**Kick-off: portable dot peen marker for the wagon workshops**

The state railway is tendering for a portable pneumatic dot peen marking machine. Its fitters put serial numbers on bogie frames and steel plates too heavy to bring to a bench. Other wagon keepers may buy from the same contract, so plan for 600 a year. It is a middle-priced product.

**Marking**
- A field of 120 x 25 mm: one line of 17 characters, 7 mm high, with room for two more lines.
- Dots 0.2 mm deep in structural steel; the 17 characters within 30 s.
- The fitter must see where the tool lands.

**The work**
- Level, flat steel at least 10 mm thick, with up to 0.25 mm of paint and 380 x 120 mm free. There is often no edge within reach.
- Some numbers go on a welded pad, up to 150 x 45 mm, standing up to 15 mm proud of that face.
- A 100 N tug on the hose must not shift the machine.

**Carrying and handling**
- One unit with its own controls and no separate box. Numbers are typed on it or loaded from a laptop.
- At most 9 kg with its air regulator, and 380 wide, 170 deep and 330 mm high without it, at any setting.
- Either handle takes a 160 N pull. The stop control takes a 150 N blow.
- One press stops motion and marking, but must not free the machine from the work.

**Supplies**
- Shop air at 0.6 MPa through 8 mm hose.
- 24 V DC from the depot's adapters, 65 W at most.

Workshops are dusty, and tools get dropped and dragged. Depot fitters must be able to change the worn marking tool with ordinary spanners.

We are a small sheet-metal and turning works. There is no budget for moulds, and two fitters do all final assembly with hand tools.

# The design

## What the work asks for

The machine weighs about 80 N. At a friction of 0.15 its weight resists only 12 N, so it needs real holding force against a 100 N tug. The raised pad asks for two things: an opening under the machine, and a tool height that can be set. The characters ask for modest speed but a fast hammer. With 30 mm of line in each character, 17 characters make 510 mm. At 0.3 mm between dots that is 1,700 blows, so 100 blows a second or more.

## Choices of layout

| Question | Chosen | Also weighed | Why it loses |
|---|---|---|---|
| Holding on | Two electromagnet feet | Clamps | Often no edge within reach |
| | | Switched permanent magnets | Keep hold without power, but need a turning mechanism in each foot |
| Moving the tool | X rail under a bridge, Y slide hung from it with its own motor | Both motors fixed, one crossed belt | Saves 0.35 kg of moving mass, or 0.7 N at 2 m/s², for several more wheels |
| Drive | Toothed belt, 40 mm a turn | Screw of 8 mm lead | 80 mm/s needs 600 rpm instead of 120 |
| Hammer | Piston that oscillates by itself | A valve stroke for every dot | At some 10 ms each way, a small valve gives about 50 dots a second |

## Feet and height setting

Each foot is a 100 x 50 x 40 steel body with a 12 W coil potted into it. I estimate 800 N a foot on thick steel through 0.3 mm of paint. Friction then resists (1,600 + 80) x 0.15 = 250 N if both feet share the tug. A tug forward or back at the air inlet falls almost wholly on the foot beside it, which resists (800 + 40) x 0.15 = 126 N, or 107 N while the hammer lifts with 124 N. A 100 N tug at the air inlet, up to 265 mm high, tips with 27 N m against 1,680 N x 50 mm = 84 N m.

Each leg is a sandwich of 3 mm plates: the base's upright inside, the bridge's cheek in the middle, the magnet's bracket outside. Four M4 screws pass through slots in the cheek. At 2.5 kN each they hold 4 x 2.5 x 0.15 x 2 faces = 3 kN a leg, well above a magnet's pull. The slots let the head move 3.5 down and 17 up, so the gap under the pin runs from 3 to 23.5 mm. The uprights are bent half a degree inward so that the bridge passes over them; the screws spring them out.

The base has a 174 x 50 window for the raised pad.

## Bridge and slides

The hammer pushes up with 124 N. A 3 mm deck alone, simply supported over 232 mm, would bend about 0.9 mm. The 12.5 mm high steel rail screwed under it cuts that to under 0.1 mm, so the guide also stiffens the bridge.

The deck stops short at the front, which lets the Y motor stand on its carriage and travel ahead of it.

Travel between the stops is 134 x 35 mm. Each axis has a size 17 stepper of 0.45 N m and a 20-tooth pulley:

- **X:** 1.4 kg at 2 m/s² is 3 N. With 15 N allowed for wipers, leads and air tube, that is 18 N, or 0.11 N m at the 6.37 mm pitch radius. The drive is rated at 60 N, or 0.38 N m.
- **Y:** 0.4 kg needs 1 N plus the same allowance.
- **Guides:** the pin works up to 21.5 mm in front of the X rail and 25 mm to the side of its block, giving moments of 2.7 and 3.1 N m. A size 15 block takes tens of newton metres. The stylus hangs centrally under the Y block.

Two dowels for the X block and two for the Y rail sit in one carriage plate and set the axes square. Both slides run open loop and home at power-up, X on a lever switch and Y on an inductive one.

## The hammer

A 16.21 mm piston runs in a brass nose. At rest a spring presses its coned boss into a rubber ring with 7 N. Air at 0.6 MPa first acts on about 42 mm² inside the ring, which is 25 N, and lifts the piston off. It then acts on the whole 206 mm²: 124 N. After 2 mm the head uncovers three flutes, the air escapes by two vents, and the spring returns the piston.

I estimate 110 to 210 blows a second over gaps of 10 to 3 mm, and 0.06 J a blow at 6.5 mm. In steel of 1.5 GPa hardness that displaces 0.04 mm³, a 90 degree cone about 0.3 mm deep.

The 3 mm carbide pin is brazed into the piston. The nose unscrews by 17 mm flats, so pin and piston change together.

## Cover and controls

The cover is 1 mm sheet steel, which needs no mould. Its lower front corner is cut away to leave the pin in sight. The handle screws pass through the cover into the bridge, so the thin wall doesn't carry the machine. A 160 N pull, 32.5 mm out from a foot 19 mm wide, puts 160 x 32.5 / 9.5 / 2 = 274 N on each M4 screw, or 31 MPa.

The 2 mm top panel carries screen, buttons and control board. Counted as a strip from front to back, it sees about 115 MPa beside the stop button at 150 N.

Stop breaks the 24 V line to both motor drivers and the valve. The magnets have their own switch.

## Materials and processes

At 600 a year, laser-cut and turned pieces need jigs but no moulds.

| Pieces | Material | Process and what it asks |
|---|---|---|
| Base, bridge, rear tie, brackets, carriage and belt plates | S235, 3 mm | Laser, bends where needed, yellow zinc; one sheet thickness throughout |
| Cover shell and back, handle pads, top panel | DC01, 1 and 2 mm | Laser, bend, powder coat; corner gaps between flanges |
| Carriage spacer, screen carrier | Aluminium 5052 | Laser, flat |
| Magnet bodies | S235 | Mill; rounded pocket corners |
| Belt jaws | S235 | Saw, mill |
| Idlers, stylus holder, socket | Aluminium 6061 | Turn; holder also milled |
| Idler studs | 11SMnPb30 | Turn, broach |
| Nose | Brass C360 | Turn, ream, mill |
| Piston | 42CrMo4 | Turn, harden, grind; brazing in the pin softens it again, so how to keep the head hard is to be worked out |
| Return spring | Spring steel | Coil, shot peen |
| Screen gasket | Foam | Die cut |
| Control board | FR4 | Etch and solder |

Motors, rails, belts, bearings, valve, regulator, screen, switches and handles are bought.

## Leads and air

The moving leads roll in a level U of 18 mm radius between two clips. The 6 mm air tube hangs in a free loop to the stylus. Leads to the panel have enough slack for it to stand on the cover's rear rim with every plug in.

## Assembly and service

1. Pot the magnets; weld the tie into the bridge.
2. Build the carriage, hang it from the X rail, fit the Y rail and stylus, and tension the belts. A hole in the deck lets a key reach the Y idler.
3. Set the bridge over the base, then add brackets and magnets.
4. Lower the cover, screw it on through the handles, plug in the panel and close it.

## Check against the brief

| Target | Verdict |
|---|---|
| Field 120 x 25 | Met: 134 x 35 between stops |
| Free face 380 x 120 | Met by the feet, which span 344 x 100; magnet leads and cover overhang them higher up. Missed with the loose regulator standing beside them, at some 400: it needs a mount or a longer hose |
| Pad 150 x 45, 15 proud | Met: window 174 x 50; the gap over the pad can be set up to 8.5 |
| Dust, drops and dragging | To be tested |
| Dots 0.2 deep | To be tested; estimate 0.3 at a 6.5 mm gap |
| 17 characters in 30 s | To be tested; 510 mm at 140 blows/s x 0.3 mm = 42 mm/s is 12 s, plus moves |
| Tool in sight | Met: open lower front, with a view past the cover at up to 60 degrees above the face |
| 100 N tug | Missed in a power cut, at 12 N, or 6 N forward or back at the inlet; with the feet powered, the estimate of 107 N at the worst is to be tested on 10 mm steel with hot coils |
| One unit, typed or loaded | Met: screen and USB socket |
| 9 kg | Estimate 8.0 kg; to be weighed |
| 380 x 170 x 330 | Met: 344 x 148 x 296 at the highest setting |
| Handle 160 N | Screws see 31 MPa of the 640 that class 8.8 bears; the bought handle is to be tested |
| Stop 150 N | Panel sees 115 MPa, and DC01 yields at 140 or more; button and cover flanges are to be tested |
| One press stops | Not shown once the button is let go: it must latch, or the controller must keep drivers and valve off |
| Stop keeps hold | Met by the wiring |
| 24 V, 65 W | Estimate 2.6 A, 62 W; to be tested |
| 0.6 MPa, 8 mm hose | The hose fits; the pressure left behind the regulator is to be tested |
| Tool change by spanner | Met: 17 mm flats |
| Two fitters, hand tools | Hours for 600 a year are to be measured on a trial build |
| Middle price | Not costed; to be done before release |

One weak spot I can't accept: a power cut releases the feet, and a tug on the hose can then pull the machine's 8 kg off a bogie frame and onto someone's feet. Before release, the electromagnets must give way to switched permanent magnets that resist the 100 N tug without power; the turning mechanism in each foot no longer rules them out. A tug forward or back at the air inlet falls almost wholly on the foot beside it. At a friction of 0.15 it asks for 100 / 0.15 = 667 N there. Half the weight gives 40 N, but the hammer can lift with 124 N, so each magnet must hold at least 667 - 40 + 124 = 751 N through 0.3 mm of paint. Still to be worked out are the size of the magnets, the turning mechanism and the effort it asks of a hand, and how they fit into the feet and the 9 kg. The model still has the electromagnets.

Weak spots that stay open:

- Lost motor steps go unnoticed until the next homing. The controller must home before each number and check again after it.
- The underside is open to dust, with only wipers and bearing shields against it. If the dust test fails, the slides need covers.
- The hammer marks only at gaps of about 3 to 10 mm, so the fitter must set the height, and needs a gauge for it that isn't in the model yet.

design.py (build123d, millimetres) builds the pieces and their assembly, and ends with product, the parts list, where each made piece names the folder of its shop programs. Its other words: bodies: what moves as one, the first standing still; joins: how the copies of a body hold; joints: a tree, each at 0 in the pose drawn; holds_by: the pair that keeps a setting, or hand, or load; stops: copies that meet at the end of a range; couples: gears, screws, belts and cables; springs: their two ends; cables: drawn only; order: each copy with the way it comes from, and how far; show: about six seconds of the product at work; bends: pressed aside as the other moves; digs: goes into the ground; yearly: how many are made in a year; spec: the ratings, loads, sizes and flows of such a product; drives: what moves each axis; tools: tool points with their payload. Part 1 of 3:

FILE: design.py
"""Portable all-in-one pneumatic dot peen marking machine with two magnet feet."""

from math import atan2, cos, isclose, radians, sin, sqrt, tan

from build123d import *


# ---- Frame: 3 mm steel, yellow zinc
SHEET, BEND_R, CORNER_R = 3, 3, 1.5
CLEAR = {3: 3.4, 4: 4.5, 8: 8.5}
BASE_W, BASE_D, BASE_H, BASE_Z = 232, 70, 100, 2
WINDOW_X, WINDOW_W, WINDOW_D, WINDOW_R = 8, 174, 50, 3
FIXTURE_XS, FIXTURE_Y = (-100, -84, WINDOW_X, 100), 30.5
LEG_Y, LEG_PITCH, LEG_ROWS, SPARE_ROW = -4, 25, (67, 97), 27
LEG_YS = (LEG_Y - LEG_PITCH / 2, LEG_Y + LEG_PITCH / 2)
LEG_DOWN, LEG_UP = 3.5, 17  # travel in the cheeks' slots; the lowest stop leaves a tip gap of 3
UPRIGHT_LEAN = 0.5  # degrees inward as bent, so that the cheeks pass over the uprights with 0.8 a side; the leg screws spring them out
BRIDGE_W, DECK_Z, DECK_FRONT, DECK_REAR = BASE_W + 2 * SHEET, 187, -6, 68
CHEEK_FRONT, CHEEK_STEP, CHEEK_Z, CHEEK_FOOT = -36, 28, 118, 44
TIE_H, TIE_HOLE_XS, TIE_HOLE_D = 20, (58, 70, 82), 6
GROMMET_X, GROMMET_Y, GROMMET_HOLE = 107, 61, 8
KEY_HOLE_X, KEY_HOLE_D = 47, 14  # over the Y idler's stud, for its key; it lies clear of the valve's elbow
BRACKET_W, BRACKET_H, TAB_W, TAB_L, TAB_SLOT = 60, 68, 80, 41, 5

# ---- Magnet feet
MAGNET_W, MAGNET_L, MAGNET_H, MAGNET_R, MAGNET_EDGE = 50, 100, 40, 5, 2
MAGNET_X, MAGNET_PITCH, MAGNET_THREAD, MAGNET_DRILLED = BRIDGE_W / 2 + SHEET + MAGNET_W / 2, 50, 14, 18
MAGNET_WALL, POLE_W, POLE_L, POLE_R, POCKET_R, POCKET_DEPTH = 4, 14, 64, 4, 8, 32
LEAD_Z, LEAD_HOLE, BEAD_D, BEAD_H = 26, 5.5, 9, 2
POTTING, COIL_H, COIL_PLAY, FORMER_T = 4, 18, 0.5, 1  # 1250 turns; a foot holds some 800 N on thick steel through 0.3 of paint

# ---- Guides: low 15 mm profile rail (EGR15) with a square block (EGH15CA)
RAIL_W, RAIL_H, RAIL_PITCH, RAIL_SEAT = 15, 12.5, 60, 7.2
BLOCK_W, BLOCK_L, BLOCK_GAP, GUIDE_H, BLOCK_PITCH = 34, 57, 4.5, 24, 26
X_RAIL_L, X_RAIL_Y, X_RAIL_HOLES = 215, 4.5, [-93 + k * RAIL_PITCH for k in range(4)]
Y_RAIL_L, Y_RAIL_Y, Y_RAIL_HOLES = 110, 3, (-RAIL_PITCH / 2, RAIL_PITCH / 2)
STOP_D, STOP_H, STOP_SIDE = 7, 9.5, 12

# ---- Stylus place and travel between the stops; the marking field is 130 x 30
STYLUS_X, X_MIN, X_MAX = -39, -52, 82
STYLUS_Y, Y_MIN, Y_MAX = 15, -17, 18

# ---- Drives: NEMA 17 face, GT2 belt on 20 teeth
MOTOR_W, MOTOR_L, MOTOR_PITCH, MOTOR_PILOT, SHAFT_D, SHAFT_L, SHAFT_FLAT = 42.3, 47, 31, 22, 5, 24, 2
FRONT_CAP, REAR_CAP, ROTOR_D, MOTOR_TAPPED = 9, 11, 25.6, 4.5
BELT_PITCH, BELT_W, BELT_BACK, BELT_TOOTH, TEETH, PULLEY_D, FLANGE_D = 2, 6, 0.65, 0.75, 20, 12.2, 16
BELT_SIDE, BELT_DROP, PULLEY_W, HUB_L = 27, 7.5, 9, 7
X_MOTOR_X, X_IDLER_X, X_BELT_Y = 90, -101, X_RAIL_Y + BELT_SIDE
Y_MOTOR_Y, Y_IDLER_Y, IDLER_ADJUST = -34.5, 50, 4
BEARING_BORE, BEARING_D, BEARING_W, BEARING_PRESS, IDLER_LIP = 5, 10, 4, 0.01, 8.6  # MR105
STUD_THREAD, STUD_RELIEF_D, COLLAR_D, COLLAR_H, SHOULDER_D, CLIP_D, CLIP_GROOVE, STUD_END = 13, 6.2, 14, 2, 6.4, 3.2, 0.65, 14.5
STUD_RELIEF, STUD_KEY, STUD_KEY_DEPTH, STUD_DRILLED, FLANGE_T = 2.5, 4, 4, 5.5, 1
BEARING_Z = BELT_DROP - PULLEY_W / 2 + FLANGE_T

# ---- Carriages; sizes across are measured from the stylus
CARRIAGE_LEFT, CARRIAGE_RIGHT, CARRIAGE_FRONT, CARRIAGE_REAR = -50, 18, -55.5, 62
X_BLOCK_X, SPACER_T = -25, 5
BLOCK_DOWEL_D, BLOCK_DOWEL_L, BLOCK_DOWEL_PITCH, RAIL_DOWEL_D, RAIL_DOWEL_L = 4, 16, 36, 3, 6  # the X block and the Y rail each lie against two dowels, which set them square
BLOCK_DOWEL_Y, STACK_W, STACK_D = (BLOCK_W + BLOCK_DOWEL_D) / 2, 48, 42
UNDER_DECK = DECK_Z - SHEET
X_BLOCK_Z = UNDER_DECK - GUIDE_H
CARRIAGE_Z = X_BLOCK_Z - 2 * SHEET - SPACER_T
Y_BLOCK_Z = CARRIAGE_Z - GUIDE_H
BELT_TAB = BELT_SIDE + PULLEY_D / 2 + BELT_BACK
JAW_L, JAW_H, JAW_T, JAW_LEDGE, JAW_PITCH, JAW_HOLE, JAW_BITE = 16, 15, 5, 7.5, 8, 4, 0.15
JAW_GROOVES, JAW_GROOVE_W, BELT_TAB_W = 7, 1.5, 20
JAW_TOP = GUIDE_H - BELT_DROP + BELT_W / 2 + 1
JAW_STEP, JAW_FLOOR = BELT_BACK - JAW_BITE, BELT_BACK + BELT_TOOTH
X_STOPS = (X_MIN + X_BLOCK_X - (BLOCK_L + STOP_D) / 2, X_MAX + X_BLOCK_X + (BLOCK_L + STOP_D) / 2)
Y_STOPS = (Y_MIN - (BLOCK_L + STOP_D) / 2, Y_MAX + (BLOCK_L + STOP_D) / 2)

# ---- Home switches
SWITCH_L, SWITCH_W, SWITCH_H, SWITCH_HOLES, SWITCH_AT, SWITCH_TURN = 27.8, 15.9, 10.3, ((11.1, -5.15), (-11.1, 5.15)), (-101, 8), -110  # V-152
LEVER_ROOT, LEVER_TIP = -10, (24.5, 13.5)  # it trips about 1 before the stop, and is set by bending the lever
SENSOR_W, SENSOR_L, SENSOR_HOLES, SENSOR_GAP, SENSOR_SPACER = 8, 24, (11, 20), 1.5, 2  # the belt plate's tab trips it 2 before the stop
SENSOR_X, SENSOR_Y = -(BELT_TAB + SHEET + SENSOR_GAP + SENSOR_W / 2), Y_MAX + 4

# ---- Stylus; depths are measured down from the top of the holder
HOLDER_Z = Y_BLOCK_Z - SHEET
HOLDER_T, HOLDER_R, NECK_D, NECK_END, PORT_DEPTH, PORT_FLAT, PORT_FLAT_W = 9, 3, 22, 29, 17, 8, 16
G18, G18_PITCH, G14, G14_PITCH, PORT_THREAD = 9.73, 0.907, 13.16, 1.337, 5  # pipe threads: G1/8 and G1/4 ports take R1/8 and R1/4 studs
G18_CORE, PORT_TAPPED, PORT_DRILLED = 8.8, 6.5, 9
HOLDER_THREAD, FINE_PITCH, HOLDER_RELIEF, RELIEF_D, SPIGOT_START, SPIGOT_END, PASSAGE_D = 20, 1, 2, 18.4, 37.5, 45, 5
SEAL_DEPTH, SEAL_GROOVE_D, SEAL_GROOVE_W = 41.5, 13.8, 2.2
SEAT_BORE, SEAT_CORD, SEAT_DEPTH, SEAT_GROOVE_W, SEAT_LIP_D = 7, 2, 3, 1.7, 9  # the seat ring is pinched in a groove, behind a lip that covers half its cord
SEAT_D = SEAT_BORE + 2 * SEAT_CORD
SOCKET_D, RING_D, RING_H, SOCKET_END = 28, 33, 4, 68
NOSE_TOP, NOSE_THREAD, NOSE_THREAD_L, SOCKET_BORE, PILOT_D = 38, 24, 11, 23, 22.7
NOSE_D, NOSE_STEP, CONE_D, CONE_START, NOSE_TIP_D, NOSE_END, NOSE_FLATS, NOSE_FLATS_H = 19, 86, 17, 89, 7, 105, 17, 6
BORE_D, BORE_END, SPRING_BORE, SPRING_SEAT, BUFFER_BORE, BUFFER_T = 16.25, 65, 12.5, 84, 3.5, 3
FLUTES, FLUTE_D, FLUTE_CIRCLE, FLUTE_TOP = 3, 10, 10, 48.5  # after 2 of its stroke the air passes the piston by these; the lands between them guide it to the end
VENT_D, VENT_DEPTH, GUIDE_D = 3, 75, 3.05  # reamed for the bought 3 h6 pin
PISTON_TOP, PISTON_D, PISTON_H, SHANK_D, STROKE = 46, BORE_D - 0.04, 6, 8, 11
BOSS_D, BOSS_TIP_D, BOSS_H, BOSS_ANGLE, BOSS_ROUND = 8.4, 6.5, 4, 20, 0.5  # an ISO 3601-2 lead-in, whose tip passes the seat ring's bore; the spring presses the cone 0.1 into the ring
BOSS_CONE = (BOSS_D - BOSS_TIP_D) / 2 / tan(radians(BOSS_ANGLE))
TIP_ROOM_D, TIP_ROOM_DEPTH = 7.5, 4.5  # behind the seat ring; on a hard rebound the crown lands on the spigot, with the ring squeezed 23%
PIN_D, PIN_L, PIN_HOLE, PIN_CORE, SOLDER_ROOM, TIP_GAP = 3, 60, GUIDE_D, 2.85, 1, 6.5
SHANK_END, PIN_TOP, GUIDE_TOP = SPRING_SEAT - STROKE, HOLDER_Z - TIP_GAP - PIN_L, SPRING_SEAT + BUFFER_T
SPRING_D, SPRING_WIRE, SPRING_COILS, SPRING_FREE = 12, 1.1, 8, 37  # 7 N at rest, 23 N and 550 MPa on the buffer
SPRING_FITTED = SPRING_SEAT - PISTON_TOP - PISTON_H
SPIGOT_D, SOCKET_THREAD_L, NOSE_SHOULDER, SOCKET_EDGE = BORE_D - 0.1, NOSE_THREAD_L + 2, SOCKET_END - 1, 1
LEAD_IN, THREAD_LEAD, EDGE = 0.5, 0.8, 0.3

# ---- Cover
COVER_T, COVER_R, PAD_T, LID_T = 1, 1, 2, 2
COVER_EDGE = 0.25  # the cut edges that a hand meets are broken by brushing
COVER_PLAY = 0.2  # a side, over the bridge; the handle screws spring the walls in
COVER_W, COVER_D, COVER_Y, COVER_Z, COVER_H = BRIDGE_W + 2 * (COVER_PLAY + PAD_T + COVER_T), 134, 7, 118, 152
WALL_H, LID_Z = COVER_H - LID_T, COVER_Z + COVER_H - LID_T
CHIN_D, CHIN_H, LIP_L = 25, 21, 5
SIDE_FLANGE, END_FLANGE, FLANGE_GAP = 14, 8, 0.5
LID_INSET, LID_SCREW_X, LID_SCREW_Y = 1, 115.5, 59.5
CLINCH_HOLE = 4.2
BUMPER_X, BUMPER_ZS, BUMPER_D, BUMPER_H, BUMPER_FLOOR = 108, (37.5, 137), 19, 11, 4
HANDLE_Y, HANDLE_Z, HANDLE_PITCH, HANDLE_L, HANDLE_H, HANDLE_W, HANDLE_GRIP = 16, 173, 90, 110, 36, 19, 72
HANDLE_SEAT, HANDLE_BORE = 9.5, 7.5
HANDLE_YS = (HANDLE_Y - HANDLE_PITCH / 2, HANDLE_Y + HANDLE_PITCH / 2)
PAD_L, PAD_H, TONGUE_W, TONGUE_L, PAD_LIP, PAD_LIP_ANGLE = 106, 16, 40, 8, 9, 45  # the tongue leads the cover over the deck's bend, and the lip lands on it
REAR_SCREW_XS, REAR_SCREW_Z, STANDOFF_L = (-86, -12), 125, 8
INLET_Y, INLET_Z, INLET_HOLE, CONNECTOR_Y, PANEL_HOLE = 34, 248, 14.2, 59, 16.2
FUSE_Y, FUSE_Z, FUSE_PITCH, FUSE_SLOT, FUSE_T = -3, 253, 21, 5, 9
POWER_SWITCH_Y, USB_Y, LEFT_PORTS_Z, USB_WINDOW, USB_PITCH, USB_L, USB_FLANGE = 54, 18, 244, (13, 12), 28, 22, 6  # in the left wall

# ---- Top panel; places are measured from its middle
SCREEN_X, SCREEN_Y, SCREEN_W, SCREEN_D = -21.5, 3, 157, 88
MODULE_W, MODULE_D, MODULE_T, GASKET_T, GASKET_FREE, GASKET_R = 165, 100, 6, 1, 1.5, 0.5  # 7 inch module
STUD_PITCH, STUD_L, STUD_FLANGE, CARRIER_W, CARRIER_D, CARRIER_T, CARRIER_WINDOW = (130, 107), 12, 1, 150, 116, 1.5, (104, 56)
BUTTON_X, START_Y, STOP_Y = 87.5, 3, 33.5
ROCKER_AT, ROCKER_HOLE = (89, -36), (22, 19)

# ---- Control board; it hangs parts down, so its y is the machine's -y
BOARD_W, BOARD_D, BOARD_T, BOARD_R, BOARD_PITCH, BOARD_HOLE = 130, 84, 1.6, 3, (120, 74), 3.2
CARRIER_Z = LID_Z - GASKET_T - MODULE_T - CARRIER_T
BOARD_Z = CARRIER_Z + CARRIER_T - STANDOFF_L
JST_PITCH, JST_AMPS = {"VH": 3.96, "XH": 2.5, "PH": 2, "ZH": 1.5}, {"VH": 10, "XH": 3, "PH": 2, "ZH": 1}
JST_SHROUD = {"VH": (3.9, 8.5, 12, 0.8), "XH": (4.9, 5.7, 7, 0.8), "PH": (3.9, 4.5, 6, 0.6), "ZH": (3, 3.5, 4.5, 0.5)}  # length beyond the row of pins, depth, height, wall
PLUG_H, PLUG_SEAT, PLUG_PLAY, PLUG_RIB = {"VH": 15, "XH": 10, "PH": 8, "ZH": 6}, 1.5, 0.05, 0.8
SOCKETS = {  # series, ways, x, y, turn; only leads with one pin-out share a plug: the two magnets, the two motors, and the two plain contacts
    "stop": ("XH", 5, 58, 0, 90), "start": ("ZH", 2, -33, 35, 0), "x home": ("ZH", 2, -21, 35, 0), "rocker": ("XH", 3, 30, 35, 0),
    "valve": ("PH", 2, -14, -35, 180), "left magnet": ("XH", 2, 30, -35, 180), "right magnet": ("XH", 2, 44, -35, 180),
    "y home": ("PH", 3, -8, 35, 0), "x motor": ("XH", 4, 10, -35, 180), "y motor": ("XH", 4, 10, 35, 0), "screen": ("PH", 4, -58, 0, 90), "usb": ("PH", 5, -37, -35, 180)}
PLUG_KINDS = {("XH", 2): "Two-way", ("XH", 3): "Three-way", ("XH", 4): "Four-way", ("XH", 5): "Five-way",
              ("PH", 2): "PH two-way", ("PH", 3): "PH three-way", ("PH", 4): "PH four-way", ("PH", 5): "PH five-way", ("ZH", 2): "ZH two-way"}
POWER_SOCKET = (46, 34)
DRIVERS = ((8, -17, 90), (8, 17, -90))

# ---- Air
VALVE_AT, VALVE_W, VALVE_D, VALVE_H, COIL_L, VALVE_PITCH, VALVE_HOLE_Y, VALVE_PORT_Y = (-2, 54), 30, 24, 22, 28, 21, 7.5, -3
ELBOW_RISE, ELBOW_LEG, COLLET_H, INLET_RISE = 20, 17, 3, 16
SILENCER_D, SILENCER_H = 11, 12
REGULATOR_AT, REGULATOR_TURN, REGULATOR_TILT = (194, -10), 47, 19
REGULATOR_PORT, FITTING_H, GAUGE_D, GAUGE_BACK, GAUGE_L, NECK_X, NUT_L, KNOB_END = 20, 9, 42, 25, 22, 25, 7, 58

# ---- Ties and clamps of the leads
TUBE_D, SENSOR_LEAD_D, MOTOR_LEAD_D, MAGNET_LEAD_D = 6, 2.5, 4, 5
STRAP_W, STRAP_T, STRAP_HEAD, STRAP_HOLE, STRAP_INSET, MAGNET_STRAP_Z = 2.5, 1, 4.5, 4, 5.5, 113.5
TUBE_STRAP_Z, SENSOR_STRAP_YS = 156, (-18, 41)
CLAMP_BORE, CLAMP_W, CLAMP_T, CLAMP_ARM, CLAMP_POST = MOTOR_LEAD_D + SENSOR_LEAD_D, 9.5, 1.25, 8, 35
LOOP_R, LOOP_RUN = 18, 70  # the carriage's leads roll in a level U to the right of the Y motor; its two straight legs are LOOP_RUN long together
DECK_CLAMP, CARRIAGE_CLAMP = (20, Y_MOTOR_Y + 2 * LOOP_R + CLAMP_ARM), (8, Y_MOTOR_Y - CLAMP_ARM)

UP = (Align.CENTER, Align.CENTER, Align.MIN)
HANGING = (Align.CENTER, Align.CENTER, Align.MAX)


# ---------------------------------------------------------------- sketches
def outline(plane, points, radius=0):
    with BuildSketch(plane) as sketch:
        Polygon(*points, align=None)
        if radius:
            fillet(sketch.vertices(), radius)
    return sketch.sketch


def half_section(*points):
    """Radius and height of a turned piece."""
    return outline(Plane.XZ, points)


def bent_section(plane, points, thickness, radius):
    """The section of a bent sheet; the metal lies to the left of the points."""
    line = [Vector(*p) for p in points]
    ways = [(b - a).normalized() for a, b in zip(line, line[1:])]
    lefts = [Vector(-w.Y, w.X) for w in ways]
    inner = [p + (a + b) * (thickness / (1 + a.dot(b))) for p, a, b in zip(line, [lefts[0], *lefts], [*lefts, lefts[-1]])]
    with BuildSketch(plane) as sketch:
        Polygon(*[(p.X, p.Y) for p in line + inner[::-1]], align=None)
        for p, q in zip(line[1:-1], inner[1:-1]):
            fillet(sketch.vertices().sort_by_distance(q)[0], radius)
            fillet(sketch.vertices().sort_by_distance(p)[0], radius + thickness)
    return sketch.sketch


def octagon(width, cut):
    a, b = width / 2, width / 2 - cut
    return [(a, -b), (a, b), (b, a), (-b, a), (-a, b), (-a, -b), (-b, -a), (b, -a)]


def square(pitch_x, pitch_y=None, x=0, y=0):
    return [(x + i * pitch_x / 2, y + j * (pitch_y or pitch_x) / 2) for j in (-1, 1) for i in (-1, 1)]


def switch_holes():
    place = Pos(*SWITCH_AT) * Rot(0, 0, SWITCH_TURN)
    return [tuple((place * Pos(*hole)).position)[:2] for hole in SWITCH_HOLES]


def valve_holes():
    return [(VALVE_AT[0] + side * VALVE_PITCH / 2, VALVE_AT[1] + VALVE_HOLE_Y) for side in (-1, 1)]


def deck_threads():
    """Size, x and y of the tapped holes in the deck."""
    return [*[(4, x, X_RAIL_Y) for x in X_RAIL_HOLES], *[(4, x, X_RAIL_Y + STOP_SIDE) for x in X_STOPS], *[(3, *p) for p in (*switch_holes(), *valve_holes(), DECK_CLAMP)]]


def carriage_threads():
    return [*[(4, 0, Y_RAIL_Y + y) for y in Y_RAIL_HOLES], *[(4, STOP_SIDE, y) for y in Y_STOPS], *[(3, SENSOR_X, SENSOR_Y + y) for y in SENSOR_HOLES], (3, *CARRIAGE_CLAMP)]


def block_dowels():
    return [(X_BLOCK_X + side * BLOCK_DOWEL_PITCH / 2, X_RAIL_Y + BLOCK_DOWEL_Y) for side in (-1, 1)]


def rail_dowels():
    return [((RAIL_W + RAIL_DOWEL_D) / 2, Y_RAIL_Y + y) for y in Y_RAIL_HOLES]


def carriage_dowels():
    """Size, x and y of the reamed holes in the carriage plate."""
    return [*[(BLOCK_DOWEL_D, *p) for p in block_dowels()], *[(RAIL_DOWEL_D, *p) for p in rail_dowels()]]


def stack_plate():
    """Outline of the plates that lie under a block, with holes for its screws and for the two dowels."""
    with BuildSketch() as plate:
        with Locations((0, -BLOCK_W / 2)):
            RectangleRounded(STACK_W, STACK_D, HOLDER_R, align=(Align.CENTER, Align.MIN))
        with Locations(*square(BLOCK_PITCH), *[(side * BLOCK_DOWEL_PITCH / 2, BLOCK_DOWEL_Y) for side in (-1, 1)]):
            Circle(CLEAR[4] / 2, mode=Mode.SUBTRACT)
    return plate.sketch


# ---------------------------------------------------------------- frame
def make_base():
    half = BASE_W / 2
    with BuildPart() as base:
        extrude(bent_section(Plane.XZ, [(-half, BASE_H), (-half, 0), (half, 0), (half, BASE_H)], SHEET, BEND_R), BASE_D / 2, both=True)
        fillet(base.edges().filter_by(Axis.X).group_by(Axis.Z)[-1], CORNER_R)
        with BuildSketch():
            with Locations((WINDOW_X, 0)):
                RectangleRounded(WINDOW_W, WINDOW_D, WINDOW_R)
            with Locations(*[(x, side * FIXTURE_Y) for x in FIXTURE_XS for side in (-1, 1)]):
                Circle(CLEAR[3] / 2)
        extrude(amount=SHEET, mode=Mode.SUBTRACT)
        with BuildSketch(Plane.YZ):  # M4
            with Locations(*[(y, z - BASE_Z) for y in LEG_YS for z in (SPARE_ROW, *LEG_ROWS)]):
                Circle(4 / 2)
        extrude(amount=half, both=True, mode=Mode.SUBTRACT)
    return base.part


def make_bridge():
    """Origin on top of the deck."""
    half, knee, foot, bend = BRIDGE_W / 2, CHEEK_Z - DECK_Z, CHEEK_FOOT - DECK_Z, -(SHEET + BEND_R)
    relief, slot_top, slot_foot = DECK_FRONT - SHEET, LEG_ROWS[1] + LEG_DOWN + 2 - DECK_Z, LEG_ROWS[0] - LEG_UP - 2 - DECK_Z
    with BuildPart() as bridge:
        section = bent_section(Plane.XZ.offset(-DECK_FRONT), [(half, knee / 2), (half, 0), (-half, 0), (-half, knee / 2)], SHEET, BEND_R)
        extrude(section, DECK_REAR - DECK_FRONT, dir=(0, 1, 0))
        with BuildSketch(Plane.YZ.offset(half - SHEET), Plane.YZ.offset(-half)) as cheek:
            Polygon((CHEEK_FRONT, foot), (CHEEK_STEP, foot), (CHEEK_STEP, knee), (DECK_REAR, knee), (DECK_REAR, bend), (relief, bend), (relief, 0), (CHEEK_FRONT, 0), align=None)
            fillet([v for v in cheek.vertices() if v.Y <= knee or v.X == CHEEK_FRONT], CORNER_R)
            with Locations(((relief + DECK_FRONT) / 2, bend)):  # bend relief
                SlotOverall(2 * SHEET, SHEET, rotation=90, mode=Mode.SUBTRACT)
            with Locations(*[(y, (slot_top + slot_foot) / 2) for y in LEG_YS]):
                SlotOverall(slot_top - slot_foot, CLEAR[4], rotation=90, mode=Mode.SUBTRACT)
            with Locations((CHEEK_STEP - STRAP_INSET, MAGNET_STRAP_Z - DECK_Z)):
                Circle(STRAP_HOLE / 2, mode=Mode.SUBTRACT)
        extrude(amount=SHEET)
        with BuildSketch(Plane.YZ):  # for the air tube's tie
            with Locations((CHEEK_FRONT + STRAP_INSET, TUBE_STRAP_Z - DECK_Z)):
                Circle(STRAP_HOLE / 2)
        extrude(amount=half, mode=Mode.SUBTRACT)
        with BuildSketch(Plane.YZ):  # M4 for the handles
            with Locations(*[(y, HANDLE_Z - DECK_Z) for y in HANDLE_YS]):
                Circle(4 / 2)
        extrude(amount=half, both=True, mode=Mode.SUBTRACT)
        with BuildSketch():
            with Locations((X_MOTOR_X, X_BELT_Y)):  # NEMA 17
                Circle(MOTOR_PILOT / 2 + 0.25)
                with GridLocations(MOTOR_PITCH, MOTOR_PITCH, 2, 2):
                    Circle(CLEAR[3] / 2)
            with Locations((X_IDLER_X + IDLER_ADJUST / 2 - 1, X_BELT_Y)):
                SlotCenterToCenter(IDLER_ADJUST, CLEAR[8])
            with Locations((-GROMMET_X, GROMMET_Y), (GROMMET_X, GROMMET_Y)):
                Circle(GROMMET_HOLE / 2)
            with Locations((KEY_HOLE_X, Y_IDLER_Y)):
                Circle(KEY_HOLE_D / 2)
            for size, x, y in deck_threads():
                with Locations((x, y)):
                    Circle(size / 2)
        extrude(amount=-SHEET, mode=Mode.SUBTRACT)
    return bridge.part


def make_rear_tie():
    with BuildPart() as tie:
        with BuildSketch():
            Rectangle(BASE_W, TIE_H)
            with Locations(*[(x, 0) for x in TIE_HOLE_XS]):
                Circle(TIE_HOLE_D / 2, mode=Mode.SUBTRACT)
            with Locations(*[(x, REAR_SCREW_Z - CHEEK_Z - TIE_H / 2) for x in REAR_SCREW_XS]):
                Circle(CLINCH_HOLE / 2, mode=Mode.SUBTRACT)
        extrude(amount=SHEET)
    return tie.part


def make_magnet_bracket():
    """Origin at the heel; the tab lies along +x."""
    heel = SHEET + BEND_R
    with BuildPart() as bracket:
        extrude(bent_section(Plane.XZ, [(0, BRACKET_H), (0, 0), (TAB_L / 2, 0)], SHEET, BEND_R), BRACKET_W / 2, both=True)
        fillet(bracket.edges().filter_by(Axis.X).group_by(Axis.Z)[-1], CORNER_R)
        extrude(outline(Plane.XY, [(heel, -TAB_W / 2), (TAB_L, -TAB_W / 2), (TAB_L, TAB_W / 2), (heel, TAB_W / 2)], CORNER_R), SHEET)
        with BuildSketch():
            with Locations(*[(MAGNET_X - BRIDGE_W / 2, side * (MAGNET_PITCH + TAB_SLOT) / 2) for side in (-1, 1)]):
                SlotCenterToCenter(TAB_SLOT, CLEAR[8], rotation=90)
        extrude(amount=SHEET, mode=Mode.SUBTRACT)
        with BuildSketch(Plane.YZ):
            with Locations(*[(y - LEG_Y, z - MAGNET_H) for y in LEG_YS for z in LEG_ROWS]):
                Circle(CLEAR[4] / 2)
        extrude(amount=SHEET, mode=Mode.SUBTRACT)
    return bracket.part


def coil_room(play=0):
    with BuildSketch() as room:
        RectangleRounded(MAGNET_W - 2 * (MAGNET_WALL + play), MAGNET_L - 2 * (MAGNET_WALL + play), POCKET_R - play)
        RectangleRounded(POLE_W + 2 * play, POLE_L + 2 * play, POLE_R + play, mode=Mode.SUBTRACT)
    return room.sketch


def make_magnet_body():
    """Origin on the pole face."""
    with BuildPart() as body:
        with BuildSketch():
            RectangleRounded(MAGNET_W, MAGNET_L, MAGNET_R)
        extrude(amount=MAGNET_H)
        fillet(body.edges().group_by(Axis.Z)[-1], MAGNET_EDGE)
        extrude(coil_room(), POCKET_DEPTH, mode=Mode.SUBTRACT)
        with Locations(*[(0, side * MAGNET_PITCH / 2, MAGNET_H) for side in (-1, 1)]):  # M8
            Cylinder(8 / 2, MAGNET_THREAD, align=HANGING, mode=Mode.SUBTRACT)
            Cylinder(6.8 / 2, MAGNET_DRILLED, align=HANGING, mode=Mode.SUBTRACT)
        with Locations(Plane((0, MAGNET_L / 2, LEAD_Z), z_dir=(0, -1, 0))):
            Cylinder(LEAD_HOLE / 2, MAGNET_WALL, align=UP, mode=Mode.SUBTRACT)
            Cone(LEAD_HOLE / 2 + LEAD_IN, LEAD_HOLE / 2, LEAD_IN, align=UP, mode=Mode.SUBTRACT)
    return body.part


def make_magnet_coil():
    """The former's neck stands on the pocket's floor, and leaves room behind the winding for the lead and its soldered ends."""
    with BuildPart() as coil:
        extrude(coil_room(COIL_PLAY), COIL_H)
        with BuildSketch():
            for play, mode in ((COIL_PLAY + FORMER_T, Mode.ADD), (COIL_PLAY, Mode.SUBTRACT)):
                RectangleRounded(POLE_W + 2 * play, POLE_L + 2 * play, POLE_R + play, mode=mode)
        extrude(amount=POCKET_DEPTH - POTTING)
    return coil.part


def make_potting():
    with BuildPart() as potting:
        extrude(coil_room(), -(POTTING - 0.5))
    return potting.part


def make_lead_anchor():
    """A tie drawn tight on the lead, behind the magnet's wall."""
    with BuildPart() as anchor:
        Cylinder(MAGNET_LEAD_D / 2 + STRAP_T, STRAP_W, align=UP)
        with Locations((MAGNET_LEAD_D / 2, 0)):
            Box(STRAP_HEAD - STRAP_T, STRAP_HEAD, STRAP_HEAD, align=(Align.MIN, Align.CENTER, Align.MIN))
        Hole(MAGNET_LEAD_D / 2)
    return anchor.part


def make_lead_bead():
    """Sealant round the lead where it leaves the magnet; it fills the hole, and keeps the lead off its edge."""
    lead, hole = MAGNET_LEAD_D / 2, LEAD_HOLE / 2
    with BuildPart() as bead:
        revolve(half_section((lead, -MAGNET_WALL), (hole, -MAGNET_WALL), (hole, -LEAD_IN), (hole + LEAD_IN, 0), (BEAD_D / 2, 0), (lead + LEAD_IN, BEAD_H), (lead, BEAD_H)))
    return bead.part


# ---------------------------------------------------------------- slides
def rail_section(play=0):
    half, waist = RAIL_W / 2 + play, RAIL_W / 2 - 2 + play
    side = [(half, 0), (half, 5), (waist, 6.5), (waist, 8), (half, 9.5), (half, RAIL_H - 1 + play), (half - 1, RAIL_H + play)]
    return outline(Plane.YZ, side + [(-y, z) for y, z in side[::-1]])


def rail(length, holes):
    with BuildPart() as bar:
        extrude(rail_section(), length / 2, both=True)
        with Locations(*[(x, 0, RAIL_H) for x in holes]):
            CounterBoreHole(CLEAR[4] / 2, 7.5 / 2, RAIL_H - RAIL_SEAT)
    return bar.part


def make_x_rail():
    return rail(X_RAIL_L, X_RAIL_HOLES)


def make_y_rail():
    return rail(Y_RAIL_L, Y_RAIL_HOLES)


def make_block():
    """Origin on the rail's seat."""
    with BuildPart() as block:
        with Locations((0, 0, BLOCK_GAP)):
            Box(40, BLOCK_W, GUIDE_H - BLOCK_GAP, align=UP)
            Box(BLOCK_L, BLOCK_W - 1, GUIDE_H - BLOCK_GAP - 1, align=UP)  # end caps with wipers
        extrude(rail_section(0.03), BLOCK_L, both=True, mode=Mode.SUBTRACT)
        with Locations(*[(x, y, GUIDE_H) for x, y in square(BLOCK_PITCH)]):
            Hole(4 / 2, 6)
    return block.part


def make_carriage_plate():
    """Origin on the underside, over the line of the stylus."""
    with BuildPart() as plate:
        with BuildSketch():
            with Locations((CARRIAGE_LEFT, CARRIAGE_FRONT)):
                RectangleRounded(CARRIAGE_RIGHT - CARRIAGE_LEFT, CARRIAGE_REAR - CARRIAGE_FRONT, 2 * CORNER_R, align=(Align.MIN, Align.MIN))
            with Locations((-BELT_SIDE, Y_MOTOR_Y)):  # NEMA 17
                Circle(MOTOR_PILOT / 2 + 0.25, mode=Mode.SUBTRACT)
                with GridLocations(MOTOR_PITCH, MOTOR_PITCH, 2, 2):
                    Circle(CLEAR[3] / 2, mode=Mode.SUBTRACT)
            with Locations((-BELT_SIDE, Y_IDLER_Y)):
                SlotCenterToCenter(IDLER_ADJUST, CLEAR[8], rotation=90, mode=Mode.SUBTRACT)
            with Locations(*square(BLOCK_PITCH, x=X_BLOCK_X, y=X_RAIL_Y)):
                Circle(CLEAR[4] / 2, mode=Mode.SUBTRACT)
            with Locations(*[(CARRIAGE_RIGHT - STRAP_INSET, y) for y in SENSOR_STRAP_YS]):
                Circle(STRAP_HOLE / 2, mode=Mode.SUBTRACT)
            for size, x, y in carriage_threads() + carriage_dowels():
                with Locations((x, y)):
                    Circle(size / 2, mode=Mode.SUBTRACT)
        extrude(amount=SHEET)
    return plate.part


def make_carriage_spacer():
    with BuildPart() as spacer:
        extrude(stack_plate(), SPACER_T)
    return spacer.part


def make_belt_plate():
    """Origin on the face that lies on the block; the tab stands at +y."""
    with BuildPart() as plate:
        extrude(stack_plate(), -SHEET)
        extrude(bent_section(Plane.YZ, [(BLOCK_W / 2, -SHEET), (BELT_TAB + SHEET, -SHEET), (BELT_TAB + SHEET, JAW_TOP)], SHEET, BEND_R), BELT_TAB_W / 2, both=True)
        with BuildSketch(Plane.XZ.offset(-BELT_TAB)):
            with Locations(*[(side * JAW_PITCH / 2, JAW_TOP - JAW_H + JAW_HOLE) for side in (-1, 1)]):
                Circle(CLEAR[3] / 2)
        extrude(amount=-SHEET, mode=Mode.SUBTRACT)
    return plate.part


def make_belt_jaw():
    """Origin on the face that lies on the tab, at its heel."""
    with BuildPart() as jaw:
        Box(JAW_L, JAW_H, JAW_T, align=(Align.CENTER, Align.MIN, Align.MAX))
        with Locations((0, JAW_H, 0)):
            Box(JAW_L, JAW_LEDGE, JAW_STEP, align=(Align.CENTER, Align.MAX, Align.MAX), mode=Mode.SUBTRACT)
        with BuildSketch():  # grooves for the GT2 teeth
            with Locations((0, JAW_H)):
                with GridLocations(BELT_PITCH, 0, JAW_GROOVES, 1):
                    SlotCenterToCenter(2 * JAW_LEDGE, JAW_GROOVE_W, rotation=90)
        extrude(amount=-JAW_FLOOR, mode=Mode.SUBTRACT)
        with Locations(*[(side * JAW_PITCH / 2, JAW_HOLE) for side in (-1, 1)]):  # M3
            Hole(3 / 2)
    return jaw.part


def make_stepper_stator():
    """The motor's origin is the middle of its face; the shaft points along +z."""
    with BuildPart() as stator:
        with BuildSketch(Plane.XY.offset(-FRONT_CAP)):
            Polygon(*octagon(MOTOR_W, 6), align=None)
            Circle(ROTOR_D / 2 + 0.2, mode=Mode.SUBTRACT)
        extrude(amount=-(MOTOR_L - FRONT_CAP - REAR_CAP))
    return stator.part


def make_stepper_front_cap():
    with BuildPart() as cap:
        extrude(outline(Plane.XY, octagon(MOTOR_W, 4)), -FRONT_CAP)
        Cylinder(MOTOR_PILOT / 2, 2, align=UP)
        Hole(SHAFT_D / 2 + 0.02)
        with Locations(*square(MOTOR_PITCH)):
            Cylinder(3 / 2, MOTOR_TAPPED, align=HANGING, mode=Mode.SUBTRACT)
    return cap.part


def make_stepper_rear_cap():
    with BuildPart() as cap:
        extrude(outline(Plane.XY.offset(-MOTOR_L), octagon(MOTOR_W, 4)), REAR_CAP)
        chamfer(cap.edges().group_by(Axis.Z)[0], 0.8)
        with Locations((MOTOR_W / 2, 0, REAR_CAP / 2 - MOTOR_L)):  # lead outlet
            Box(4, 10, 6)
        with Locations((0, 0, -MOTOR_L)):
            Hole(SHAFT_D / 2 + 0.02)
            Cylinder(4.5, 3, align=UP, mode=Mode.SUBTRACT)
            with GridLocations(MOTOR_PITCH, MOTOR_PITCH, 2, 2):  # sunk tie screws
                Cylinder(3.1, 2.5, align=UP, mode=Mode.SUBTRACT)
                with Locations((0, 0, 0.5)):
                    Cylinder(2.6, 2, align=UP)
                    for turn in (0, 90):
                        Box(3, 0.8, 1.2, rotation=(0, 0, turn), align=UP, mode=Mode.SUBTRACT)
    return cap.part


def make_stepper_rotor():
    front, rear = -FRONT_CAP - 0.1, REAR_CAP - MOTOR_L + 0.1
    with BuildPart() as rotor:
        revolve(half_section((0, 3 - MOTOR_L), (SHAFT_D / 2, 3 - MOTOR_L), (SHAFT_D / 2, rear), (ROTOR_D / 2, rear), (ROTOR_D / 2, front), (SHAFT_D / 2, front),
                             (SHAFT_D / 2, SHAFT_L - LEAD_IN), (SHAFT_D / 2 - LEAD_IN, SHAFT_L), (0, SHAFT_L)))
        with Locations((SHAFT_FLAT, 0, SHAFT_L)):
            Box(1, SHAFT_D, 15, align=(Align.MIN, Align.CENTER, Align.MAX), mode=Mode.SUBTRACT)
    return rotor.part


def make_pulley():
    """Origin in the middle of the belt."""
    half, r = PULLEY_W / 2, FLANGE_D / 2
    with BuildPart() as pulley:
        revolve(half_section((SHAFT_D / 2, -half), (r, -half), (r, 1 - half), (PULLEY_D / 2, 1 - half), (PULLEY_D / 2, half - 1), (r, half - 1), (r, half + HUB_L), (SHAFT_D / 2, half + HUB_L)))
        with PolarLocations(PULLEY_D / 2 - BELT_TOOTH + 0.6, TEETH):
            Cylinder(0.6, PULLEY_W - 2, mode=Mode.SUBTRACT)
        for way in ((1, 0, 0), (0, 1, 0)):
            with Locations(Plane((0, 0, half + HUB_L / 2), z_dir=way)):
                Cylinder(3 / 2, r, align=UP, mode=Mode.SUBTRACT)
    return pulley.part


def belt(start, end, jaw):
    """A loop along x about its middle, with a tooth under the middle of the jaw; the teeth are left off where it lies on the wheels."""
    span, root, tip = end - start, PULLEY_D / 2, PULLEY_D / 2 - BELT_TOOTH
    first = (jaw - start) % BELT_PITCH + BELT_PITCH - span / 2
    middles = [first + k * BELT_PITCH for k in range(int(span / BELT_PITCH) - 2)]
    run = [(-span / 2, root), *[(x + dx, y) for x in middles for dx, y in ((-0.65, root), (-0.35, tip), (0.35, tip), (0.65, root))], (span / 2, root)]
    with BuildPart() as loop:
        with BuildSketch():
            SlotCenterToCenter(span, PULLEY_D + 2 * BELT_BACK)
            with Locations((-span / 2, 0), (span / 2, 0)):
                Circle(root, mode=Mode.SUBTRACT)
            Polygon(*[(x, -y) for x, y in run], *run[::-1], align=None, mode=Mode.SUBTRACT)
        extrude(amount=BELT_W / 2, both=True)
    return loop.part


def make_x_belt():
    return belt(X_IDLER_X, X_MOTOR_X, STYLUS_X + X_BLOCK_X)


def make_y_belt():
    return belt(Y_MOTOR_Y, Y_IDLER_Y, STYLUS_Y)


def make_idler():
    """Origin at the floor of the bearing seat."""
    end, r, run, seat = PULLEY_W - FLANGE_T, FLANGE_D / 2, PULLEY_D / 2, (BEARING_D - BEARING_PRESS) / 2
    with BuildPart() as idler:
        revolve(half_section((IDLER_LIP / 2, -FLANGE_T), (r, -FLANGE_T), (r, 0), (run, 0), (run, end - FLANGE_T), (r, end - FLANGE_T), (r, end),
                             (seat + EDGE, end), (seat, end - EDGE), (seat, 0), (IDLER_LIP / 2, 0)))
    return idler.part


def make_idler_stud():
    """Origin on the collar's seat; the M8 thread points along -z."""
    clip, journal = BEARING_Z + 2 * BEARING_W, BEARING_BORE / 2
    with BuildPart() as stud:
        revolve(half_section((0, -STUD_THREAD), (4 - THREAD_LEAD, -STUD_THREAD), (4, THREAD_LEAD - STUD_THREAD), (4, -STUD_RELIEF), (STUD_RELIEF_D / 2, -STUD_RELIEF), (STUD_RELIEF_D / 2, 0), (COLLAR_D / 2, 0),
                             (COLLAR_D / 2, COLLAR_H), (SHOULDER_D / 2, COLLAR_H), (SHOULDER_D / 2, BEARING_Z), (journal, BEARING_Z), (journal, clip), (CLIP_D / 2, clip),
                             (CLIP_D / 2, clip + CLIP_GROOVE), (journal, clip + CLIP_GROOVE), (journal, STUD_END - EDGE), (journal - EDGE, STUD_END), (0, STUD_END)))
        with BuildSketch(Plane.XY.offset(-STUD_THREAD)):
            RegularPolygon(STUD_KEY / 2, 6, major_radius=False)
        extrude(amount=STUD_KEY_DEPTH, mode=Mode.SUBTRACT)
        with Locations((0, 0, -STUD_THREAD)):
            Cylinder(STUD_KEY / 2 - 0.01, STUD_DRILLED, align=UP, mode=Mode.SUBTRACT)
    return stud.part


def tube(bore, outside, length):
    with BuildPart() as sleeve:
        Cylinder(outside / 2, length, align=UP)
        Hole(bore / 2)
    return sleeve.part


def make_bearing_inner_ring():
    return tube(BEARING_BORE, 6.6, BEARING_W)


def make_bearing_outer_ring():
    with BuildPart() as ring:
        revolve(half_section((3.32, 0.3), (4.55, 0.3), (4.55, 0), (BEARING_D / 2, 0), (BEARING_D / 2, BEARING_W), (4.55, BEARING_W), (4.55, BEARING_W - 0.3), (3.32, BEARING_W - 0.3)))
    return ring.part


def make_stop_sleeve():
    return tube(4.2, STOP_D, STOP_H)


def make_home_switch():
    with BuildPart() as switch:
        with BuildSketch():
            RectangleRounded(SWITCH_L, SWITCH_W, 2.5)
            with Locations(*SWITCH_HOLES):
                Circle(3.2 / 2, mode=Mode.SUBTRACT)
        extrude(amount=SWITCH_H)
        with Locations(*[(-SWITCH_L / 2 - 1.5, y, SWITCH_H / 2) for y in (1, 5)]):  # solder lugs
            Box(3, 0.6, 4.8)
        with Locations((LEVER_ROOT + 7, SWITCH_W / 2, SWITCH_H / 2)):  # plunger
            Box(2.8, 2, 4.2)
    return switch.part


def make_home_switch_lever():
    root, t = SWITCH_W / 2, 0.4
    with BuildPart() as lever:
        points = [(LEVER_ROOT, root), (LEVER_ROOT + 3, root), (LEVER_ROOT + 3, root + 0.6), LEVER_TIP, (LEVER_TIP[0], LEVER_TIP[1] + t), (LEVER_ROOT + 2.6, root + 0.6 + t), (LEVER_ROOT + 2.6, root + t), (LEVER_ROOT, root + t)]
        extrude(outline(Plane.XY.offset(SWITCH_H / 2), points), 2.2, both=True)
    return lever.part


def make_home_sensor():
    with BuildPart() as sensor:
        Box(SENSOR_W, SENSOR_L, SENSOR_W, align=(Align.CENTER, Align.MIN, Align.MAX))
        chamfer(sensor.edges().filter_by(Axis.Z), 0.8)
        with Locations(*[(0, y) for y in SENSOR_HOLES]):
            Hole(3.2 / 2)
    return sensor.part


# ---------------------------------------------------------------- stylus
def make_stylus_holder():
    neck, thread, spigot = NECK_D / 2, HOLDER_THREAD / 2, SPIGOT_D / 2
    relief, groove = NECK_END + HOLDER_RELIEF, (SEAL_DEPTH - SEAL_GROOVE_W / 2, SEAL_DEPTH + SEAL_GROOVE_W / 2)
    with BuildPart() as holder:
        with BuildSketch():
            RectangleRounded(BLOCK_W, BLOCK_W, HOLDER_R)
            with GridLocations(BLOCK_PITCH, BLOCK_PITCH, 2, 2):
                Circle(CLEAR[4] / 2, mode=Mode.SUBTRACT)
        extrude(amount=-HOLDER_T)
        revolve(half_section((0, -HOLDER_T), (neck, -HOLDER_T), (neck, -NECK_END), (RELIEF_D / 2, -NECK_END), (RELIEF_D / 2, -relief), (thread, -relief), (thread, THREAD_LEAD - SPIGOT_START),
                             (thread - THREAD_LEAD, -SPIGOT_START), (spigot, -SPIGOT_START), (spigot, -groove[0]), (SEAL_GROOVE_D / 2, -groove[0]), (SEAL_GROOVE_D / 2, -groove[1]), (spigot, -groove[1]),
                             (spigot, LEAD_IN - SPIGOT_END), (spigot - LEAD_IN, -SPIGOT_END), (0, -SPIGOT_END)))
        with Locations((0, 0, -SPIGOT_END)):
            Cylinder(SEAT_LIP_D / 2, SEAT_DEPTH, align=UP, mode=Mode.SUBTRACT)
            Cone(SEAT_LIP_D / 2 + LEAD_IN, SEAT_LIP_D / 2, LEAD_IN, align=UP, mode=Mode.SUBTRACT)
            Cylinder(TIP_ROOM_D / 2, TIP_ROOM_DEPTH, align=UP, mode=Mode.SUBTRACT)
            Cylinder(PASSAGE_D / 2, SPIGOT_END - PORT_DEPTH, align=UP, mode=Mode.SUBTRACT)
        with Locations((0, 0, SEAT_DEPTH - SPIGOT_END)):
            Cylinder(SEAT_D / 2, SEAT_GROOVE_W, align=HANGING, mode=Mode.SUBTRACT)
        with Locations(Plane((0, -PORT_FLAT, -PORT_DEPTH), x_dir=(1, 0, 0), z_dir=(0, -1, 0))):  # G1/8
            Box(NECK_D, PORT_FLAT_W, neck - PORT_FLAT, align=UP, mode=Mode.SUBTRACT)
            Cylinder(G18 / 2, PORT_TAPPED, align=HANGING, mode=Mode.SUBTRACT)
            Cylinder(G18_CORE / 2, PORT_DRILLED, align=HANGING, mode=Mode.SUBTRACT)
    return holder.part


def make_stylus_socket():
    ring, body, thread_end = RING_D / 2, SOCKET_D / 2, SOCKET_END - SOCKET_THREAD_L
    with BuildPart() as socket:
        revolve(half_section((HOLDER_THREAD / 2, -NECK_END), (ring - LEAD_IN, -NECK_END), (ring, -NECK_END - LEAD_IN), (ring, -NECK_END - RING_H), (body, -NECK_END - RING_H),
                             (body, SOCKET_EDGE - SOCKET_END), (body - SOCKET_EDGE, -SOCKET_END), (NOSE_THREAD / 2, -SOCKET_END), (NOSE_THREAD / 2, -thread_end), (SOCKET_BORE / 2, -thread_end),
                             (SOCKET_BORE / 2, -NOSE_TOP), (HOLDER_THREAD / 2, -NOSE_TOP)))
    return socket.part


def make_stylus_nose():
    bore, pilot, thread, shoulder = BORE_D / 2, PILOT_D / 2, NOSE_THREAD / 2, NOSE_SHOULDER
    with BuildPart() as nose:
        revolve(half_section((bore + LEAD_IN, -NOSE_TOP), (pilot - LEAD_IN, -NOSE_TOP), (pilot, -NOSE_TOP - LEAD_IN), (pilot, NOSE_THREAD_L - shoulder), (thread, NOSE_THREAD_L - shoulder - thread + pilot),
                             (thread, -shoulder), (NOSE_D / 2, -shoulder), (NOSE_D / 2, -NOSE_STEP), (CONE_D / 2, -NOSE_STEP), (CONE_D / 2, -CONE_START), (NOSE_TIP_D / 2, -NOSE_END),
                             (GUIDE_D / 2, -NOSE_END), (GUIDE_D / 2, -GUIDE_TOP), (SPRING_BORE / 2, -GUIDE_TOP), (SPRING_BORE / 2, -BORE_END), (bore, -BORE_END), (bore, -NOSE_TOP - 3 * LEAD_IN)))
        with BuildSketch(Plane.XY.offset(-BORE_END)):
            with PolarLocations(FLUTE_CIRCLE / 2, FLUTES):
                Circle(FLUTE_D / 2)
        extrude(amount=BORE_END - FLUTE_TOP, mode=Mode.SUBTRACT)
        with Locations(*[(side * (NOSE_FLATS / 2 + 1), 0, -NOSE_STEP) for side in (-1, 1)]):
            Box(2, NOSE_D, NOSE_FLATS_H, align=UP, mode=Mode.SUBTRACT)
        with Locations((0, 0, -VENT_DEPTH)):
            Cylinder(VENT_D / 2, NOSE_D + 2, rotation=(0, 90, 0), mode=Mode.SUBTRACT)
    return nose.part


def make_piston():
    """Origin on its crown; the cone of the boss shuts the seat ring."""
    boss, head, shank, end, hole = BOSS_D / 2, PISTON_D / 2, SHANK_D / 2, PISTON_TOP - SHANK_END, PISTON_TOP - PIN_TOP
    with BuildPart() as piston:
        revolve(half_section((0, BOSS_H), (BOSS_TIP_D / 2, BOSS_H), (boss, BOSS_H - BOSS_CONE), (boss, LEAD_IN), (boss + LEAD_IN, 0),
                             (head - LEAD_IN, 0), (head, -LEAD_IN), (head, LEAD_IN - PISTON_H), (head - LEAD_IN, -PISTON_H), (shank + LEAD_IN, -PISTON_H), (shank, -PISTON_H - LEAD_IN),
                             (shank, end + EDGE), (shank - EDGE, end), (PIN_HOLE / 2, end), (PIN_HOLE / 2, hole), (PIN_CORE / 2, hole),
                             (PIN_CORE / 2, hole + SOLDER_ROOM), (0, hole + SOLDER_ROOM)))
        fillet(piston.edges().filter_by(GeomType.CIRCLE).sort_by(Axis.Z)[-2:], BOSS_ROUND)
    return piston.part


def make_marking_pin():
    """Origin at its 90 degree point."""
    with BuildPart() as pin:
        revolve(half_section((0, 0), (0.15, 0), (PIN_D / 2, PIN_D / 2 - 0.15), (PIN_D / 2, PIN_L - 0.3), (PIN_D / 2 - 0.3, PIN_L), (0, PIN_L)))
    return pin.part


def make_return_spring():
    """The room that its coils take at the fitted length."""
    return tube(SPRING_D - 2 * SPRING_WIRE, SPRING_D, SPRING_FITTED)

def make_buffer():
    """The spring stands on it and keeps it down; it stops the shank when the pin finds no work."""
    return tube(BUFFER_BORE, SPRING_D, BUFFER_T)


def o_ring(bore, cord):
    with BuildPart() as ring:
        Torus((bore + cord) / 2, cord / 2)
    return ring.part


# ---------------------------------------------------------------- cover
def make_cover_shell(edge=COVER_EDGE):
    """Front and both sides. Origin in the middle of the cover's lower edge; edge is the break of its cut edges, which follows the bending."""
    half, front, rear, bend = COVER_W / 2, -COVER_D / 2, COVER_D / 2, COVER_T + COVER_R
    slope = atan2(CHIN_D, CHIN_H)
    chin, top = CHIN_H + bend * tan(slope / 2), WALL_H - bend
    with BuildPart() as shell:
        extrude(bent_section(Plane.XY.offset(chin), [(-half, rear), (-half, front), (half, front), (half, rear)], COVER_T, COVER_R), top - chin, dir=(0, 0, 1))
        for x in (-half, half - COVER_T):
            extrude(outline(Plane.YZ.offset(x), [(front + CHIN_D, 0), (rear, 0), (rear, chin), (front + bend, chin), (front + bend, CHIN_H * (1 - bend / CHIN_D))]), COVER_T, dir=(1, 0, 0))
        lip = [(front, chin + 5), (front, CHIN_H), (front + LIP_L * sin(slope), CHIN_H - LIP_L * cos(slope))]
        extrude(bent_section(Plane.YZ, lip, COVER_T, COVER_R), half - bend - FLANGE_GAP, both=True)
        extrude(bent_section(Plane.YZ, [(front + END_FLANGE, WALL_H), (front, WALL_H), (front, top - 5)], COVER_T, COVER_R), half - SIDE_FLANGE - FLANGE_GAP, both=True)
        with Locations(*[(side * (half - (SIDE_FLANGE - FLANGE_GAP + bend) / 2), front, top) for side in (-1, 1)]):  # the front rises to the panel beside its flange's reliefs
            Box(SIDE_FLANGE - FLANGE_GAP - bend, COVER_T, bend, align=(Align.CENTER, Align.MIN, Align.MIN))
        flange = bent_section(Plane.XZ.offset(-front - bend - FLANGE_GAP), [(half, top - 5), (half, WALL_H), (half - SIDE_FLANGE, WALL_H)], COVER_T, COVER_R)
        for section in (flange, flange.mirror(Plane.YZ)):
            extrude(section, COVER_D - bend - FLANGE_GAP, dir=(0, 1, 0))
        with BuildSketch(Plane.XY.offset(WALL_H)):
            with GridLocations(2 * LID_SCREW_X, 2 * LID_SCREW_Y, 2, 2):
                Circle(CLINCH_HOLE / 2)
        extrude(amount=-COVER_T, mode=Mode.SUBTRACT)
        with BuildSketch(Plane.XZ.offset(-front)):
            with Locations(*[(side * BUMPER_X, z) for side in (-1, 1) for z in BUMPER_ZS]):
                Circle(CLINCH_HOLE / 2)
        extrude(amount=-COVER_T, mode=Mode.SUBTRACT)
        wall = Plane.YZ.shift_origin((0, -COVER_Y, -COVER_Z))
        with BuildSketch(wall):
            with Locations(*[(y, HANDLE_Z) for y in HANDLE_YS]):
                Circle(CLEAR[4] / 2)
        extrude(amount=half, both=True, mode=Mode.SUBTRACT)
        with BuildSketch(wall.offset(half)):
            with Locations((INLET_Y, INLET_Z)):
                Circle(INLET_HOLE / 2)
            with Locations((CONNECTOR_Y, INLET_Z)):  # GX16
                Circle(PANEL_HOLE / 2)
            with Locations(*[(FUSE_Y + side * FUSE_PITCH / 2 - FUSE_SLOT / 2, FUSE_Z) for side in (-1, 1)]):
                SlotCenterToCenter(FUSE_SLOT, CLEAR[3])
        extrude(amount=-COVER_T, mode=Mode.SUBTRACT)
        with BuildSketch(wall.offset(-half)):
            with Locations((POWER_SWITCH_Y, LEFT_PORTS_Z)):
                Rectangle(*ROCKER_HOLE)
            with Locations((USB_Y, LEFT_PORTS_Z)):
                Rectangle(*USB_WINDOW)
                with GridLocations(USB_PITCH, 0, 2, 1):
                    Circle(CLEAR[3] / 2)
        extrude(amount=COVER_T, mode=Mode.SUBTRACT)
        if edge:
            rim = [face for face in shell.faces().filter_by(GeomType.PLANE) if face.center().Z < CHIN_H and face.normal_at().Z < 0 and isclose(face.edges().sort_by(SortBy.LENGTH)[0].length, COVER_T)]
            corners = shell.edges().group_by(Axis.Y)[-1].filter_by(Axis.Z).sort_by(Axis.X)
            chamfer([*[line for face in rim for line in face.edges() if line.length > LIP_L], corners[0], corners[-1]], edge)
            walls = shell.faces().filter_by(Plane.YZ).sort_by(Axis.X)
            chamfer([line for face in (walls[0], walls[-1]) for opening in face.inner_wires() if len(opening.edges()) > 1 for line in opening.edges()], edge)
            chamfer(shell.edges().group_by(Axis.Z)[-1].filter_by(Axis.X).group_by(Axis.Y)[0], edge)
    return shell.part


def make_cover_back(edge=COVER_EDGE):
    """Origin on the outside, at the lower edge; edge is the break of its cut edges, which follows the bending."""
    top = WALL_H - COVER_T - COVER_R
    with BuildPart() as back:
        Box(COVER_W - 2 * COVER_T, COVER_T, top, align=(Align.CENTER, Align.MAX, Align.MIN))
        extrude(bent_section(Plane.YZ, [(0, top - 5), (0, WALL_H), (-END_FLANGE, WALL_H)], COVER_T, COVER_R), COVER_W / 2 - SIDE_FLANGE - FLANGE_GAP, both=True)
        with BuildSketch(Plane.XZ):
            with Locations(*[(x, REAR_SCREW_Z - COVER_Z) for x in REAR_SCREW_XS]):
                Circle(CLEAR[3] / 2)
        extrude(amount=COVER_T, mode=Mode.SUBTRACT)
        if edge:
            chamfer(back.edges().filter_by(Axis.X).group_by(Axis.Z)[0], edge)
    return back.part


def make_handle_pad():
    """Origin between the screws, on the face toward the cheek; the lip stands at +y."""
    slope = radians(PAD_LIP_ANGLE)
    knee = DECK_Z - HANDLE_Z - (SHEET + BEND_R) * (1 - tan(slope / 2)) - COVER_PLAY / tan(slope) + PAD_T * tan(slope / 2)
    with BuildPart() as pad:
        with BuildSketch():
            RectangleRounded(PAD_L, PAD_H, 2 * CORNER_R)
            with GridLocations(HANDLE_PITCH, 0, 2, 1):
                Circle(CLEAR[4] / 2, mode=Mode.SUBTRACT)
        extrude(amount=PAD_T)
        section = [(knee + PAD_LIP * cos(slope), PAD_T - PAD_LIP * sin(slope)), (knee, PAD_T), (-PAD_H / 2 - TONGUE_L, PAD_T)]
        extrude(bent_section(Plane.YZ, section, PAD_T, PAD_T), TONGUE_W / 2, both=True)
        fillet(pad.edges().filter_by(Axis.Z).group_by(Axis.Y)[0], 2 * CORNER_R)
    return pad.part


def make_top_panel():
    with BuildPart() as panel:
        with BuildSketch():
            RectangleRounded(COVER_W - 2 * LID_INSET, COVER_D - 2 * LID_INSET, CORNER_R)
            with Locations((SCREEN_X, SCREEN_Y)):
                Rectangle(SCREEN_W, SCREEN_D, mode=Mode.SUBTRACT)
            with Locations((BUTTON_X, START_Y), (BUTTON_X, STOP_Y)):
                Circle(PANEL_HOLE / 2, mode=Mode.SUBTRACT)
            with Locations(ROCKER_AT):
                Rectangle(*ROCKER_HOLE, mode=Mode.SUBTRACT)
            with GridLocations(2 * LID_SCREW_X, 2 * LID_SCREW_Y, 2, 2):
                Circle(CLEAR[3] / 2, mode=Mode.SUBTRACT)
        extrude(amount=LID_T)
    return panel.part


def make_screen_gasket():
    """Drawn at its free thickness; the screen squeezes it by a third."""
    with BuildPart() as gasket:
        with BuildSketch():
            RectangleRounded(MODULE_W, MODULE_D, GASKET_R)
            with Locations((0, SCREEN_Y)):
                RectangleRounded(SCREEN_W, SCREEN_D, GASKET_R, mode=Mode.SUBTRACT)
        extrude(amount=GASKET_FREE)
    return gasket.part


def make_touch_screen():
    with BuildPart() as screen:
        Box(MODULE_W, MODULE_D, MODULE_T, align=UP)
        Box(CARRIER_WINDOW[0] - 14, CARRIER_WINDOW[1] - 6, 3, align=HANGING)  # its display board
        with Locations((12 - CARRIER_WINDOW[0] / 2, 0, -3)):  # its socket
            Box(8, 14, 2.5, align=HANGING)
    return screen.part
